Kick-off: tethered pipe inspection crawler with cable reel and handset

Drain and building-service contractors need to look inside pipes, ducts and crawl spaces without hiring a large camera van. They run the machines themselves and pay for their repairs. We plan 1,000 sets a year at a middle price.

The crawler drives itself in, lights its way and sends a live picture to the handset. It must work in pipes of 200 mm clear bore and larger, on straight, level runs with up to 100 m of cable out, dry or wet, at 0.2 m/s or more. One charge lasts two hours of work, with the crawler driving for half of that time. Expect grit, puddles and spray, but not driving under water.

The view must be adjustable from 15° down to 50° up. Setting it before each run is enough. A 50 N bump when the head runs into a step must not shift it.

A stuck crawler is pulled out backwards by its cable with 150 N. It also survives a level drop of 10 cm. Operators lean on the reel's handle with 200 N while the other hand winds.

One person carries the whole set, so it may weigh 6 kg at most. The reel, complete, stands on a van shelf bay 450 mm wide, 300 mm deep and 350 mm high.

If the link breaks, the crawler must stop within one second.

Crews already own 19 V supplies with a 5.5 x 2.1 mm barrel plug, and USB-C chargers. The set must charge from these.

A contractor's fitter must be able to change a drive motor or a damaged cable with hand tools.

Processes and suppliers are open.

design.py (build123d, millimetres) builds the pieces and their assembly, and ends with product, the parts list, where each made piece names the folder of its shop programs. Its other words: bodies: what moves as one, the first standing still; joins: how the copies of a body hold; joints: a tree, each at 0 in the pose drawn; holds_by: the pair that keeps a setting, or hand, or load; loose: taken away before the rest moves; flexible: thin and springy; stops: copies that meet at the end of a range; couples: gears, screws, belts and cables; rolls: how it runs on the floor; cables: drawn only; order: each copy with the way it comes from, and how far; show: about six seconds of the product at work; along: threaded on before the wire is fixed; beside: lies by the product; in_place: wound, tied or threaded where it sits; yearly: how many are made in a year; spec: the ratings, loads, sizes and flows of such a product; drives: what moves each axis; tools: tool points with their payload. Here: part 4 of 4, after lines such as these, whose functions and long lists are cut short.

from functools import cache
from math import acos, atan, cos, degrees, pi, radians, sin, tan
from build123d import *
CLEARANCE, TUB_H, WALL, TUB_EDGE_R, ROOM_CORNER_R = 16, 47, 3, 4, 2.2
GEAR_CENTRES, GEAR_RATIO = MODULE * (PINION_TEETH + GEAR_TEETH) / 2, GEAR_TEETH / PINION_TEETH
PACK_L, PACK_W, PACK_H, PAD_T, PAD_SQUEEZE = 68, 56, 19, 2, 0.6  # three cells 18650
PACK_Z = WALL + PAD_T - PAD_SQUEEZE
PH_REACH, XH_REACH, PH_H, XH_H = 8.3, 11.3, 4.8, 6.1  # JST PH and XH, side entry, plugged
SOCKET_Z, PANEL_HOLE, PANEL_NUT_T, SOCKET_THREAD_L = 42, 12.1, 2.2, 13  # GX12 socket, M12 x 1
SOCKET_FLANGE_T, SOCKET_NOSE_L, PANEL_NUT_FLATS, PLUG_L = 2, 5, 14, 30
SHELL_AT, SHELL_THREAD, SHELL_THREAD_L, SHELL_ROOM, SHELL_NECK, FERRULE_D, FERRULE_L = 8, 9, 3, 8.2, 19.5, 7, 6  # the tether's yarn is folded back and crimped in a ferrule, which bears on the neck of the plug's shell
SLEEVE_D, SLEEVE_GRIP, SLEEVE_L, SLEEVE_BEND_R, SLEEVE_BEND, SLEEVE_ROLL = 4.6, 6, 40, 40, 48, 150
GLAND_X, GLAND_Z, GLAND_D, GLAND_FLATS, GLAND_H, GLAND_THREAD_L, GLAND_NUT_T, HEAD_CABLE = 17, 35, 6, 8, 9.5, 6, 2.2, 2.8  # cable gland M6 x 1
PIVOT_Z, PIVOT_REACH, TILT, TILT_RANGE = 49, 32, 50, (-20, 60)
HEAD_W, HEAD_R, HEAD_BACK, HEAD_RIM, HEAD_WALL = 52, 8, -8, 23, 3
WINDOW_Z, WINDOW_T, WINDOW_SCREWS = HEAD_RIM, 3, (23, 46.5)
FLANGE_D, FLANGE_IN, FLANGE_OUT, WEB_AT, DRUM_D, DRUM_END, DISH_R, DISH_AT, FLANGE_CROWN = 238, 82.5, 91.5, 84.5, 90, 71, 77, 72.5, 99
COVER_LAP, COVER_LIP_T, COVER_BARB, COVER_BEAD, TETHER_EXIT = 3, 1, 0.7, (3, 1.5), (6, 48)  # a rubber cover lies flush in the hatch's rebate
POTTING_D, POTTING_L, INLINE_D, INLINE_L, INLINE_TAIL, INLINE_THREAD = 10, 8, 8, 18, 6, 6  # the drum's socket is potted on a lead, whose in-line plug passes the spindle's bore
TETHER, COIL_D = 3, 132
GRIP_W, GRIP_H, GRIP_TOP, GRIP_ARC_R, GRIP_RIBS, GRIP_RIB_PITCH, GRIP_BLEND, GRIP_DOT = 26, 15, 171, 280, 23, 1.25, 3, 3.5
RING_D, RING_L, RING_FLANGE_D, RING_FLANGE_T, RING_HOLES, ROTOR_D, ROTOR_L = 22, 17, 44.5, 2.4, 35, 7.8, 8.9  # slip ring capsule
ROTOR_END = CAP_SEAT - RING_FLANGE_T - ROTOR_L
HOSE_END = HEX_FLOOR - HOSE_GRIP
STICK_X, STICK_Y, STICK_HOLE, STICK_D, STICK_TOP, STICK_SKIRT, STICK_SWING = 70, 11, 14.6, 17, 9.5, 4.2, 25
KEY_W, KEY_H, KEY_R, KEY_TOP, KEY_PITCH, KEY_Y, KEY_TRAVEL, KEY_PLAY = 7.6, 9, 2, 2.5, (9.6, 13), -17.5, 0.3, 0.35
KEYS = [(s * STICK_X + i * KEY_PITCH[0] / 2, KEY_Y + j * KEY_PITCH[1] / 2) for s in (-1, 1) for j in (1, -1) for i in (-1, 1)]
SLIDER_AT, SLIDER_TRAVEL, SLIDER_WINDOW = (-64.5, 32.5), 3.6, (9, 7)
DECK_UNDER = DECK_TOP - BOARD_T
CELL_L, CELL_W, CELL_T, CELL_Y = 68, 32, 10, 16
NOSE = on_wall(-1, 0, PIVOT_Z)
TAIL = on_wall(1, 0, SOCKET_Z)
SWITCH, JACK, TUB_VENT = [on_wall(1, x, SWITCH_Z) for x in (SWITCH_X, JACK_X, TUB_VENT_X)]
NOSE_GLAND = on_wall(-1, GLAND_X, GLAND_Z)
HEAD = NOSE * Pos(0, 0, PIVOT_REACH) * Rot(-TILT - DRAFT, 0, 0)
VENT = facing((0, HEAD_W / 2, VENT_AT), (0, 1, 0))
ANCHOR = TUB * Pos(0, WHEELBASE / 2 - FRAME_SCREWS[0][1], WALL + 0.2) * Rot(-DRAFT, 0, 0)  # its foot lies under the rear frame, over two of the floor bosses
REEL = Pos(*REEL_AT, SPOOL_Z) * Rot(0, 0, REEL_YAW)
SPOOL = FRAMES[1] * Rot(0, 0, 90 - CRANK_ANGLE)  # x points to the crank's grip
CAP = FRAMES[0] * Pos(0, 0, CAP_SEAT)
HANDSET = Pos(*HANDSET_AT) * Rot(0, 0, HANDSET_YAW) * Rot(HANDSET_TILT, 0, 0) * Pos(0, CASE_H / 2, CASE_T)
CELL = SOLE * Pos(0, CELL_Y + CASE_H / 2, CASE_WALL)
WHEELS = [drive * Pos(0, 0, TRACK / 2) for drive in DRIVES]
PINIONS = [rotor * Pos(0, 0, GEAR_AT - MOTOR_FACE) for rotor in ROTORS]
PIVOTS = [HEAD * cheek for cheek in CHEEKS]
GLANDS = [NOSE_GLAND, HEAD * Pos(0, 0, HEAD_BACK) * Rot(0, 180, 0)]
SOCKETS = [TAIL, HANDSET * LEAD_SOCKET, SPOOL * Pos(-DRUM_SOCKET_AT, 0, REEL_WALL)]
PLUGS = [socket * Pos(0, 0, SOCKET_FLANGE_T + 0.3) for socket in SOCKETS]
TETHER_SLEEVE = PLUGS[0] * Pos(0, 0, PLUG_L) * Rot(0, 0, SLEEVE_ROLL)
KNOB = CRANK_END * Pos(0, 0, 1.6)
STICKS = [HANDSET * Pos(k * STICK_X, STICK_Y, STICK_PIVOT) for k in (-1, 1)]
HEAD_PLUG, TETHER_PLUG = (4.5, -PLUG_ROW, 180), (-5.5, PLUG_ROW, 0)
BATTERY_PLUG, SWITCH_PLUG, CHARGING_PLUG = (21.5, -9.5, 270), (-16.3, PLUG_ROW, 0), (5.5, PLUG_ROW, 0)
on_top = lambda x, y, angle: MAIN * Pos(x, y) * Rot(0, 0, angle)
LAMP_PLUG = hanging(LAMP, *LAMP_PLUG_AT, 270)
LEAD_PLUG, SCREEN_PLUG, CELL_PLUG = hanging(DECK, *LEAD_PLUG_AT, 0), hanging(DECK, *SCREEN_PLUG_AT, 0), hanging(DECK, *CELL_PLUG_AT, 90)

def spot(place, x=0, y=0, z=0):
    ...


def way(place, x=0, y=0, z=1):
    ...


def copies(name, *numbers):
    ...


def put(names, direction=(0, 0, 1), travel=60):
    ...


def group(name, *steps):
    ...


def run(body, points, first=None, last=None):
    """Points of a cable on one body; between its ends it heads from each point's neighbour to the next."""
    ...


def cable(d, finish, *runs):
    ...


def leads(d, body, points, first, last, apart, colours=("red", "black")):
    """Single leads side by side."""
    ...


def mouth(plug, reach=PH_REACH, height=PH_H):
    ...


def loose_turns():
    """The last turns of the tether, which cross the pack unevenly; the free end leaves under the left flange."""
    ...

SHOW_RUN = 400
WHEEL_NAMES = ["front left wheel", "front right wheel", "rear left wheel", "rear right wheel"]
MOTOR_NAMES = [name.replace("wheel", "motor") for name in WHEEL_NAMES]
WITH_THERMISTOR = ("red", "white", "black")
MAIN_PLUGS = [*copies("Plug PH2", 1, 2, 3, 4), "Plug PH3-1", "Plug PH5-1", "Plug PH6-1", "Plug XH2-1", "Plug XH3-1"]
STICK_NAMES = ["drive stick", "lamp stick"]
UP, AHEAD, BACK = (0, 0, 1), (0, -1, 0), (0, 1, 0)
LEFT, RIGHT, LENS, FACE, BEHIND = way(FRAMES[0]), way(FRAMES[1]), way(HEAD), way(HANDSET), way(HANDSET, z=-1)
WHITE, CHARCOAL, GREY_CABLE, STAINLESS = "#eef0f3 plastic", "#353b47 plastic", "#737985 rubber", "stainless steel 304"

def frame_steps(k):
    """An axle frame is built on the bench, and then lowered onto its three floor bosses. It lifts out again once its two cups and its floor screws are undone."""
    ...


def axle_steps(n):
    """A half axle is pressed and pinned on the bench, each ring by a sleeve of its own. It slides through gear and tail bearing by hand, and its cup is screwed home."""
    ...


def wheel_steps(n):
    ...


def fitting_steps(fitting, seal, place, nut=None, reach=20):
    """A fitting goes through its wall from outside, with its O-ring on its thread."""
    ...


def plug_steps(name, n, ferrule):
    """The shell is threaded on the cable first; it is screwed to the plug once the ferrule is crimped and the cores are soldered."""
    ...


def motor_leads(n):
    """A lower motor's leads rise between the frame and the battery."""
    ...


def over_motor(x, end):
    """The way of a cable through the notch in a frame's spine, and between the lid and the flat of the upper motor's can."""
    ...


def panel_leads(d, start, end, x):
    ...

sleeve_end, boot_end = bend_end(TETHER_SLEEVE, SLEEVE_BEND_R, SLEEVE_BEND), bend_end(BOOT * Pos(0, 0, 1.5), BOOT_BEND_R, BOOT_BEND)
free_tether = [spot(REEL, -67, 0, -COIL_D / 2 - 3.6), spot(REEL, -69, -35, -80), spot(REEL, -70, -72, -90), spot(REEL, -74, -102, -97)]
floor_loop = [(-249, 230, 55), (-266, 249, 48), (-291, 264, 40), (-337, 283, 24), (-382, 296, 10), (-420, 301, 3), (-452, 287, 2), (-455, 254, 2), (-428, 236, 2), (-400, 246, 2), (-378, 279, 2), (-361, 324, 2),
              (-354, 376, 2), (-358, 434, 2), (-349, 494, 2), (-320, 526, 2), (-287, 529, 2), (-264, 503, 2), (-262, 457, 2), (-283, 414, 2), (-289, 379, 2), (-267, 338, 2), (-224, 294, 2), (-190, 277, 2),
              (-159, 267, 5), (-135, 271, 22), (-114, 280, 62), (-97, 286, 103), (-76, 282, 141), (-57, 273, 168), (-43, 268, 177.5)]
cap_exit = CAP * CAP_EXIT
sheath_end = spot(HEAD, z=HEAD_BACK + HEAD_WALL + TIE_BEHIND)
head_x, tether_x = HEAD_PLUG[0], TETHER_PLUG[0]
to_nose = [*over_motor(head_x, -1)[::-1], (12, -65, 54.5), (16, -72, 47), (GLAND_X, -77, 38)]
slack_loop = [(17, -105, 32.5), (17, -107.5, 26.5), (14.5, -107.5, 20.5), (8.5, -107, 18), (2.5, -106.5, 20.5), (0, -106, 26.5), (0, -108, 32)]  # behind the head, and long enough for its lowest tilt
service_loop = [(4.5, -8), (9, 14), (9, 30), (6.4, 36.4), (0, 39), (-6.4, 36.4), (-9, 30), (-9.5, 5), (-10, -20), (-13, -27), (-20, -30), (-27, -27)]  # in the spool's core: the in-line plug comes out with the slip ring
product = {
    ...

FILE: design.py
    "bodies": {
        "chassis": ["Tub-1"],
        **{name: [f"{piece}-{n}" for piece in ("Stub axle", "Axle gear", "Bearing inner ring", "Tail bearing inner ring", "Hex hub", "Rim", "Tyre", "Tyre insert", "Washer M4", "Screw M4x10", "Spring pin")]
           for n, name in enumerate(WHEEL_NAMES, 1)},
        **{name: [f"{piece}-{n}" for piece in ("Gearmotor shaft", "Pinion", "Pinion set screw")] for n, name in enumerate(MOTOR_NAMES, 1)},
        "head": ["Camera housing-1", "Vent plug-1", "Panel seal-1", "Cable gland-2", "Gland seal-2", "Camera board-1", "Camera lens-1", "LED board-1", "Plug PH2-5", "Reflector-1", "Light shield-1", "Window gasket-1", "Window-1",
                 *[f"{piece}-{n}" for piece in ("Friction washer", "Pivot washer", "Pivot screw", "Stop pin") for n in (1, 2)],
                 *[f"{piece}-{n}" for piece in ("Disc spring", "Camera standoff", "LED", "LED board screw", "Window washer", "Window screw") for n in (1, 2, 3, 4)]],
        "station": [*copies("Side frame", 1, 2), "Handle-1", *copies("Cross tube", 1, 2), "Slip ring-1", "Hub cap-1", *copies("Cap screw", 1, 2, 3), "Lead grommet-1", "Lead tie-1",
                    *[f"{piece}-{n}" for piece in ("Screw M4x12", "Locknut M4", "Tube insert", "Foot screw", "Handset screw") for n in (1, 2, 3, 4)],
                    "Handset shell-1", "Handset back-1", *copies("Insert M2.5", 9, 10, 11, 12), "Screen-1", "Screen glass-1", "Handset board-1", *copies("Stick base", 1, 2), *copies("Key switch", *range(1, 9)),
                    "Slide switch-1", "USB socket-1", "Plug PH5-2", "Plug PH4-1", "Plug PH3-2", *copies("Signal LED", 1, 2), *copies("Light pipe", 1, 2), "Cell-1", "Cable socket-2", "Socket seal-2", "Panel nut-2", "Cable plug-2", "Plug shell-2", "Lead sleeve-1"],
        "spool": ["Spool half-1", "Spool half-2", *copies("Screw M4x12", *range(5, 10)), *copies("Locknut M4", *range(5, 10)), "Tether coil-1", "Slip ring rotor-1", "Rotor coupling-1", "Coupling tie-1", "Insert M6-1", "Crank-1",
                  "Washer M8-1", "Washer M6-1", "Crank screw-1", "Grip screw-1", "Locknut M6-1", "Cable socket-3", "Socket seal-3", "Panel nut-4", "Cable plug-3", "Plug shell-3", "Tether ferrule-2", "Plug potting-2",
                  "Socket potting-1", "Inline plug-1", "Inline socket-1", "Hatch cover-1"],
        "grip": ["Crank grip-1"],
        **{f"{name} gimbal": [f"Stick gimbal-{n}"] for n, name in enumerate(STICK_NAMES, 1)},
        **{name: [f"Stick lever-{n}", f"Stick cap-{n}"] for n, name in enumerate(STICK_NAMES, 1)},
        **{f"button {n}": [f"Key plunger-{n}", f"Button-{n}"] for n in range(1, 9)},
        "slider": ["Slider-1"],
    },
    "joins": [
        *[[f"Insert M2.5-{n}", "Tub-1" if n <= 8 else "Handset back-1", "press"] for n in range(1, 13)],  # all inserts are melted in, and hold by their knurls
        *[[f"Insert M3-{n}", "Tub-1", "press"] for n in range(1, 7)],
        *[join for n in (1, 2, 3, 4) for join in (
            [f"Tail bearing outer ring-{n}", f"Axle frame-{(n + 1) // 2}", "press"], *[[f"{piece}-{n}", f"Bearing cup-{n}", "press"] for piece in ("Bearing outer ring", "Lip seal")],
            [f"Bearing inner ring-{n}", f"Stub axle-{n}", "press"], *[[f"Spring pin-{n}", f"{piece}-{n}", "press"] for piece in ("Hex hub", "Stub axle")],
            [f"Tyre-{n}", f"Rim-{n}", "glue"], [f"LED-{n}", "LED board-1", "solder"], [f"Tube insert-{n}", f"Cross tube-{1 + (n in (1, 4))}", "weld"])],
        *[[plug, "Main board-1", "solder"] for plug in MAIN_PLUGS],
        *[[part, "Handset board-1", "solder"] for part in ["Plug PH5-2", "Plug PH4-1", "Plug PH3-2", "USB socket-1", "Slide switch-1", *copies("Signal LED", 1, 2), *copies("Stick base", 1, 2), *copies("Key switch", *range(1, 9))]],
        *[join for n in (1, 2) for join in ([f"Stop pin-{n}", "Camera housing-1", "press"], [f"Stick cap-{n}", f"Stick lever-{n}", "press"],
                                             [f"Plug potting-{n}", f"Tether ferrule-{n}", "glue"], [f"Plug potting-{n}", f"Plug shell-{2 * n - 1}", "glue"])],
        ["Plug PH2-5", "LED board-1", "solder"], ["Lid seal-1", "Lid-1", "glue"], ["Tether sleeve-1", "Plug shell-1", "clamp"], ["Lead sleeve-1", "Plug shell-2", "clamp"],
        ["Lead grommet-1", "Hub cap-1", "press"], ["Insert M6-1", "Spool half-2", "press"], ["Rotor coupling-1", "Spool half-1", "press"], ["Slip ring rotor-1", "Rotor coupling-1", "press"], ["Coupling tie-1", "Rotor coupling-1", "clamp"], ["Tether coil-1", "Spool half-1", "linked"],
        ["Socket potting-1", "Cable socket-3", "glue"], ["Inline plug-1", "Rotor coupling-1", "press"], *[["Hatch cover-1", half, "snap"] for half in copies("Spool half", 1, 2)],
        ["Battery pad-1", "Tub-1", "glue"], ["Screen-1", "Handset shell-1", "glue"], ["Cell-1", "Handset back-1", "glue"],  # all three by adhesive tape
    ],
    "joints": [
        *[{"name": name, "type": "hinge", "on": "chassis", "moves": name, "at": spot(wheel), "axis": [1, 0, 0]} for name, wheel in zip(WHEEL_NAMES, WHEELS)],
        *[{"name": name, "type": "hinge", "on": "chassis", "moves": name, "at": spot(pinion), "axis": [1, 0, 0]} for name, pinion in zip(MOTOR_NAMES, PINIONS)],
        {"name": "tilt", "type": "hinge", "on": "chassis", "moves": "head", "at": spot(HEAD), "axis": [-1, 0, 0], "range": [t - TILT for t in TILT_RANGE], "holds_by": ["Friction washer-1", "Camera bracket-1"]},
        {"name": "payout", "type": "slide", "on": "chassis", "moves": "station", "at": spot(sleeve_end), "axis": list(BACK), "range": [0, SHOW_RUN], "loose": True},  # no guide: the crawler drives away from reel and handset on its tether
        {"name": "spool", "type": "hinge", "on": "station", "moves": "spool", "at": spot(REEL), "axis": LEFT, "holds_by": "hand"},
        {"name": "grip", "type": "hinge", "on": "spool", "moves": "grip", "at": spot(KNOB), "axis": RIGHT},
        *[{"name": f"{name} ahead", "type": "hinge", "on": "station", "moves": f"{name} gimbal", "at": spot(stick), "axis": way(stick, -1, 0, 0), "range": [-STICK_SWING, STICK_SWING],
           "holds_by": [f"Stick base-{n}", f"Stick gimbal-{n}"]} for n, (name, stick) in enumerate(zip(STICK_NAMES, STICKS), 1)],
        *[{"name": f"{name} aside", "type": "hinge", "on": f"{name} gimbal", "moves": name, "at": spot(stick), "axis": way(stick, 0, 1, 0), "range": [-STICK_SWING, STICK_SWING],
           "holds_by": [f"Stick gimbal-{n}", f"Stick lever-{n}"]} for n, (name, stick) in enumerate(zip(STICK_NAMES, STICKS), 1)],
        *[{"name": f"button {n}", "type": "slide", "on": "station", "moves": f"button {n}", "at": spot(HANDSET, *at), "axis": BEHIND, "range": [0, KEY_TRAVEL], "holds_by": [f"Key switch-{n}", f"Key plunger-{n}"]}
          for n, at in enumerate(KEYS, 1)],
        {"name": "power", "type": "slide", "on": "station", "moves": "slider", "at": spot(HANDSET, *SLIDER_AT), "axis": way(HANDSET, -1, 0, 0), "range": [0, SLIDER_TRAVEL], "holds_by": ["Slide switch-1", "Slider-1"]},
    ],
    "stops": [
        *[{"joint": "tilt", "at": t - TILT, "between": ["Stop pin-1", "Camera bracket-1"]} for t in TILT_RANGE],
        *[{"joint": f"button {n}", "at": at, "between": [f"Key plunger-{n}", f"Key switch-{n}"]} for n in range(1, 9) for at in (0, KEY_TRAVEL)],
        *[{"joint": "power", "at": at, "between": ["Slider-1", "Slide switch-1"]} for at in (0, SLIDER_TRAVEL)],
    ],
    "couples": [{"follows": motor, "drive": wheel, "ratio": -GEAR_RATIO, "between": [f"Pinion-{n}", f"Axle gear-{n}"]} for n, (motor, wheel) in enumerate(zip(MOTOR_NAMES, WHEEL_NAMES), 1)],
    # at the wheel, behind the spur gears: 0.15 N m takes 0.28 A and leaves 62 rpm at 11.1 V; each motor's own bridge limits it to 0.65 A, which gives 0.45 N m
    "drives": [{"joint": name, "by": [f"Gearmotor-{n}", f"Gearmotor shaft-{n}"], "rated": 0.15, "peak": 0.45, "speed": 360, "brake": False} for n, name in enumerate(WHEEL_NAMES, 1)],
    "tools": [{"on": "Camera housing-1", "at": spot(HEAD, z=WINDOW_Z + WINDOW_T), "payload_kg": 0}],
    "rolls": {"along": list(AHEAD), "wheels": [[name, f"Tyre-{n}"] for n, name in enumerate(WHEEL_NAMES, 1)]},
    # Rails: 11.1 V from the battery through the 3 A fuse and the power switch, 3 A at most; 5 V, 0.7 A from the main board's converter for
    #   the controller, the transceiver, the camera and the LEDs; in the handset 3.7 V, 0.7 A from its cell through a 1.5 A fuse, and from that 5 V, 0.35 A.
    # Charging: 19 V, 0.8 A at the charging socket feeds the main board's charger (12.6 V, 1 A), and USB the handset's (4.2 V, 0.45 A); each reads its pack's thermistor by the third lead.
    # Motors: each has its own H-bridge DRV8870 and shunt, limited to 0.65 A, and its own lead and PH plug; shorted windings brake them. The controller reads
    #   all four shunts, and switches a side off when one of its motors has stood at the limit for 2 s.
    # Camera and LEDs: one five-core head cable (5 V, ground, video, lamp ground, lamp plus); a MOSFET in lamp plus dims it.
    # Tether and lead: video pair with a balun at each end, RS-485 pair, terminated and biased at each end, and ground, through the drum's potted socket,
    #   an in-line plug and the slip ring. There is no stop button: the bridges switch off when
    #   the sticks centre or no command has come for 0.5 s, and the power switch cuts the drives. A lamp and a buzzer in the handset warn of a low battery or a stalled motor.
    "cables": [
        *[lead for n in range(4) for lead in motor_leads(n)],
        *panel_leads(1.6, spot(SWITCH, z=-16), mouth(on_top(*SWITCH_PLUG), XH_REACH, XH_H), -12),
        *panel_leads(1.3, spot(JACK, z=-14), mouth(on_top(*CHARGING_PLUG)), 0),
        *leads(1.6, "chassis", [(PACK_L / 2, BATTERY_PLUG[1], CLEARANCE + PACK_Z + PACK_H / 2), *[(PACK_L / 2 + 4, BATTERY_PLUG[1], z) for z in (35, 40.5, 46)], mouth(on_top(*BATTERY_PLUG), XH_REACH, XH_H)],
               (1, 0, 0), (-1, 0, 0), (0, 1.7, 0), WITH_THERMISTOR),
        cable(3, "black rubber", run("chassis", [spot(TAIL, z=-SOCKET_THREAD_L - 1.5), (-1, 67, 45), (-3.5, 61, 51.5), *over_motor(tether_x, 1), mouth(on_top(*TETHER_PLUG))], AHEAD, AHEAD)),
        cable(HEAD_CABLE, "black rubber",
              run("chassis", [mouth(on_top(*HEAD_PLUG)), *to_nose, spot(NOSE_GLAND, z=-GLAND_THREAD_L)], AHEAD, way(NOSE)),
              run("chassis", [spot(NOSE_GLAND, z=GLAND_H), *slack_loop, spot(GLANDS[1], z=GLAND_H)], way(NOSE))[:-1], run("head", [spot(GLANDS[1], z=GLAND_H), sheath_end], LENS, LENS)),
        cable(0.9, "black rubber", run("head", [sheath_end, spot(HEAD, 0, 3.5, 2.6), spot(HEAD, 0, 8, 2.4)], LENS, way(HEAD, 0, 1, 0))),
        *leads(0.9, "head", [sheath_end, spot(HEAD, 0.3, -3.5, 2.6), spot(HEAD, 3.5, -13.5, 1.8), spot(HEAD, 6.5, -17.4, 4.8), spot(HEAD, 10, -16, 10.5), mouth(LAMP_PLUG)], LENS, way(HEAD, -1, 0, 0), way(HEAD, 0.6, 0.7, 0)),
        cable(TETHER, GREY_CABLE, run("station", free_tether, way(REEL, 0, -1, 0), (-0.6, -0.8, 0.1)), run("chassis", [spot(sleeve_end), spot(TETHER_SLEEVE)], way(sleeve_end, z=-1), way(TETHER_SLEEVE, z=-1)),
              run("chassis", [spot(PLUGS[0], z=SHELL_NECK), spot(PLUGS[0], z=SHELL_NECK - FERRULE_L)])),
        cable(TETHER, GREY_CABLE, loose_turns()),
        cable(TETHER, GREY_CABLE, run("spool", [spot(PLUGS[2], z=SHELL_NECK - FERRULE_L), spot(PLUGS[2], z=PLUG_L)], RIGHT, RIGHT),
              run("spool", [spot(PLUGS[2], -3.5, 1.5, PLUG_L + 9), spot(SPOOL, 0.5 - DRUM_D / 2, *TETHER_EXIT)], way(SPOOL, -0.65, 0.3, 0.7), way(SPOOL, -0.9, 0.4, 0))),
        cable(2.5, "black rubber", run("spool", [spot(SPOOL, z=-ROTOR_END), spot(SPOOL, z=-HOSE_END - INLINE_TAIL)])),
        cable(2.5, "black rubber", run("spool", [spot(SPOOL, z=INLINE_TAIL + 2 * INLINE_L - HOSE_END), *[spot(SPOOL, x, 0, z) for x, z in service_loop], spot(SOCKETS[2], z=-SOCKET_THREAD_L - POTTING_L)], RIGHT, RIGHT)),
        cable(1.6, "black rubber", run("station", [spot(CAP, z=RING_L), spot(cap_exit, z=-12)], LEFT, way(cap_exit))),
        cable(TETHER, GREY_CABLE, run("station", [spot(PLUGS[1], z=PLUG_L), spot(PLUGS[1], z=PLUG_L + SLEEVE_L / 2)]),
              run("station", [spot(PLUGS[1], z=PLUG_L + SLEEVE_L), *floor_loop, spot(boot_end)], way(PLUGS[1]), way(boot_end, z=-1)), run("station", [spot(cap_exit, z=1.5), spot(cap_exit, z=-12)])),
        cable(3, "black rubber", run("station", [spot(SOCKETS[1], z=-SOCKET_THREAD_L - 1.5), mouth(LEAD_PLUG)], way(SOCKETS[1], z=-1), way(SOCKETS[1], z=-1))),
        cable(1.6, "black rubber", run("station", [spot(HANDSET, 13, 29.5, -6.4), spot(HANDSET, 18.5, 36.5, -12), spot(HANDSET, 24, 29.5, DECK_UNDER - PH_H / 2), mouth(SCREEN_PLUG)], way(HANDSET, 0, 1, 0), way(HANDSET, 0, -1, 0))),

        *leads(1.3, "station", [spot(HANDSET * CELL, 20, -4, CELL_T), mouth(CELL_PLUG)], way(HANDSET, 0.5, 0, 1), way(HANDSET, 1, 0, 0), way(HANDSET, 0, 2, 0), WITH_THERMISTOR),
    ],
    "order": [
        {"put": ["Tub-1"]},
        put(copies("Insert M2.5", *range(1, 9)) + copies("Insert M3", 1, 2, 3, 4)),
        put(copies("Insert M3", 5, 6), way(NOSE), 15),
        *fitting_steps("Cable gland-1", "Gland seal-1", NOSE_GLAND, "Gland nut-1", 10),
        # the tail's fittings go in while the tub is empty, so that a socket or ring spanner reaches each nut
        put("Tether anchor-1", way(ANCHOR)),
        *fitting_steps("Cable socket-1", "Socket seal-1", TAIL, "Panel nut-1"),
        *fitting_steps("Power switch-1", "Socket seal-4", SWITCH, "Panel nut-3"),
        *fitting_steps("Vent plug-2", "Panel seal-2", TUB_VENT, "Vent nut-1", 10),
        *fitting_steps("Charging socket-1", "Panel seal-3", JACK, "Charging socket nut-1"),
        *frame_steps(1),
        *frame_steps(2),
        *[step for n in (1, 2, 3, 4) for step in axle_steps(n)],
        put(copies("Floor screw", *range(1, 7))),
        put("Camera bracket-1", way(NOSE), 20),
        put(copies("Nose screw", 1, 2), way(NOSE), 50),
        put("Battery pad-1"),
        put("Battery-1"),
        put("Battery strap-1"),
        put(copies("Board standoff", 1, 2, 3, 4)),
        group("main board", "Main board-1", put(MAIN_PLUGS, UP, 15)),
        put("@main board"),
        put(copies("Board screw", 1, 2, 3, 4)),
        group("lamp", "LED board-1", put(copies("LED", 1, 2, 3, 4), LENS, 10), put("Plug PH2-5", way(HEAD, z=-1), 10)),
        group("head gland", "Cable gland-2", put("Gland seal-2", LENS, 20)),
        group("head vent", "Vent plug-1", put("Panel seal-1", way(HEAD * VENT, z=-1), 20)),
        group("camera head", "Camera housing-1", put("Stop pin-1", way(PIVOTS[0]), 10), put("Stop pin-2", way(PIVOTS[1]), 10), put("@head gland", way(HEAD, z=-1), 10),
              put(["Camera board-1", "Camera lens-1"], LENS, 40), put(copies("Camera standoff", 1, 2, 3, 4), LENS, 40), put("@lamp", LENS, 40), put(copies("LED board screw", 1, 2, 3, 4), LENS, 30),
              put("Light shield-1", LENS, 20), put("Reflector-1", LENS, 20), put("Window gasket-1", LENS, 20), put("Window-1", LENS, 20), put(copies("Window washer", 1, 2, 3, 4), LENS, 20),
              put(copies("Window screw", 1, 2, 3, 4), LENS, 20), put("@head vent", way(HEAD * VENT), 15)),
        put("@camera head", way(NOSE, 0, -0.64, 0.77), 60),
        put(copies("Friction washer", 1, 2), UP, 40),
        *[put(copy, way(PIVOTS[n - 1]), 20) for n in (1, 2) for copy in (f"Pivot washer-{n}", *copies("Disc spring", 2 * n - 1, 2 * n), f"Pivot screw-{n}")],
        group("lid", "Lid-1", {"put": ["Lid seal-1"], "in_place": "poured"}),
        put("@lid", UP, 20),
        put(copies("Lid screw", *range(1, 9)), UP, 20),
        *[step for n in (1, 2, 3, 4) for step in wheel_steps(n)],

        group("drum socket", "Cable socket-3", put("Socket seal-3", LEFT, 20), {"put": ["Socket potting-1"], "in_place": "poured"}),
        # the socket's lead is dropped through the core's notch and funnel, and hangs out of the left journal until the slip ring is plugged on
        group("spool", "Spool half-1", put("Spool half-2", RIGHT, 20), put(copies("Screw M4x12", *range(5, 10)), RIGHT, 140), put(copies("Locknut M4", *range(5, 10)), LEFT, 140),
              put("@drum socket", RIGHT, 140), put("Panel nut-4", LEFT, 140), put("Insert M6-1", RIGHT, 55)),
        plug_steps("drum plug", 3, 2),
        group("front tube", "Cross tube-1", put("Tube insert-2", LEFT, 20), put("Tube insert-3", RIGHT, 20)),
        group("rear tube", "Cross tube-2", put("Tube insert-1", LEFT, 20), put("Tube insert-4", RIGHT, 20)),
        group("handle", "Handle-1", put(copies("Locknut M4", 1, 2, 3, 4), (0, 0, -1), 30)),
        group("hub cap", "Hub cap-1", put("Lead grommet-1", way(cap_exit), 10), {"put": ["Lead tie-1"], "in_place": "tied"}),
        {"group": "slip ring", "steps": [{"put": ["Slip ring-1", "Slip ring rotor-1"]}, put("Rotor coupling-1", RIGHT, 10), {"put": ["Coupling tie-1"], "in_place": "tied"},
                                         put("Inline plug-1", RIGHT, 10), put("Inline socket-1", RIGHT, 10)]},
        group("reel", "Side frame-1", put("@front tube", RIGHT, 40), put("@rear tube", RIGHT, 40), put(copies("Foot screw", 1, 2), LEFT, 25), put("@spool", RIGHT, 45), put("Side frame-2", RIGHT, 45),
              put(copies("Foot screw", 3, 4), RIGHT, 25), put("@handle"), put(copies("Screw M4x12", 1, 2), LEFT, 45), put(copies("Screw M4x12", 3, 4), RIGHT, 45),
              put("@slip ring", LEFT, 115), put("@hub cap", LEFT, 40), put(copies("Cap screw", 1, 2, 3), LEFT, 55),
              put("Crank-1", RIGHT, 55), put("Washer M8-1", RIGHT, 30), put("Crank screw-1", RIGHT, 80), put("Washer M6-1", RIGHT, 10), put("Crank grip-1", RIGHT, 20), put("Grip screw-1", RIGHT, 80),
              {"put": ["Locknut M6-1"], "path": [[15 * v for v in LEFT], way(SPOOL, 80, 0, 0)]}, {"put": ["@drum plug"], "path": [way(SPOOL, z=6), way(SPOOL, -60, 0, 0)]},
              put("Hatch cover-1", way(SPOOL, -1, 0, 0), 30), {"put": ["Tether coil-1"], "in_place": "wound"}),
        put("@reel", UP, 100),

        group("handset board", "Handset board-1", *[put([f"Key switch-{n}", f"Key plunger-{n}"], FACE, 15) for n in range(1, 9)], *[put([f"Stick base-{n}", f"Stick gimbal-{n}", f"Stick lever-{n}"], FACE, 15) for n in (1, 2)],
              put(["Slide switch-1", "Slider-1"], FACE, 15), put([*copies("Signal LED", 1, 2), "USB socket-1"], FACE, 15), put(["Plug PH5-2", "Plug PH4-1", "Plug PH3-2"], BEHIND, 15)),
        group("handset back", "Handset back-1", put(copies("Insert M2.5", 9, 10, 11, 12), FACE, 15), put("Cell-1", FACE, 40)),
        group("lead socket", "Cable socket-2", put("Socket seal-2", way(SOCKETS[1], z=-1), 20)),
        group("handset", "Handset shell-1", put(["Screen-1", "Screen glass-1"], BEHIND, 30), put(copies("Button", *range(1, 9)), BEHIND, 30),
              put(copies("Light pipe", 1, 2), BEHIND, 30), {"put": ["@handset board"], "path": [way(HANDSET, 0, 1.4, 0), way(HANDSET, z=-40)]}, put("Panel nut-2", way(SOCKETS[1], 0, -1, 0), 25),
              put("@lead socket", way(SOCKETS[1]), 25), put("@handset back", BEHIND, 30), put(copies("Handset screw", 1, 2, 3, 4), FACE, 25), put(copies("Stick cap", 1, 2), FACE, 15)),
        put("@handset"),
        plug_steps("tether plug", 1, 1),
        plug_steps("lead plug", 2, None),
        put("@tether plug", way(TAIL), 12),
        put("@lead plug", way(SOCKETS[1]), 12),
    ],
    "beside": ["Side frame-1", "Handset shell-1"],  # reel and handset stand on their own, joined to the crawler by cables only
    "show": [
        {"move": {"tilt": -50}, "seconds": 1},
        {"light": True, "move": {"button 1": KEY_TRAVEL}, "seconds": 0.4},
        {"move": {"button 1": 0, "drive stick ahead": 20}, "seconds": 0.3},
        {"move": {"roll": SHOW_RUN, "payout": SHOW_RUN, "spool": round(degrees(SHOW_RUN / (COIL_D / 2 + TETHER)))}, "seconds": 1.8, "steady": True},
        {"move": {"drive stick ahead": -20, "tilt": 0}, "seconds": 0.8},
        {"move": {"roll": 0, "payout": 0, "spool": 0}, "seconds": 1.8, "steady": True},
        {"move": {"drive stick ahead": 0}, "seconds": 0.3},
    ],
    "spec": {
        "grams": 4400,
        "volts": 11.1,
        "run_hours": 2,
        "loads": [{"on": "Tether ferrule-1", "newtons": 150, "way": list(BACK), "at": spot(PLUGS[0], z=SHELL_NECK)},  # the crawler is pulled out by its tether
                  {"on": "Spool half-2", "newtons": 150, "way": way(REEL, 0, -1, 0), "at": spot(REEL, 5, DRUM_D / 2, 0)},  # and the same pull bends the spool
                  {"on": "Hex hub-1", "newtons": 90, "way": list(UP), "at": spot(WHEELS[0])},  # a wheel lands from a drop of 10 cm
                  {"on": "Handle-1", "newtons": 200, "way": [0, 0, -1], "at": spot(REEL, z=GRIP_TOP)},  # one hand leans on the reel while the other winds
                  {"on": "Camera housing-1", "newtons": 50, "way": list(BACK), "at": spot(HEAD, 0, -HEAD_W / 2, WINDOW_Z)},  # the head runs into a step
                  {"joint": "spool", "newton_metres": 8}],
    },
}
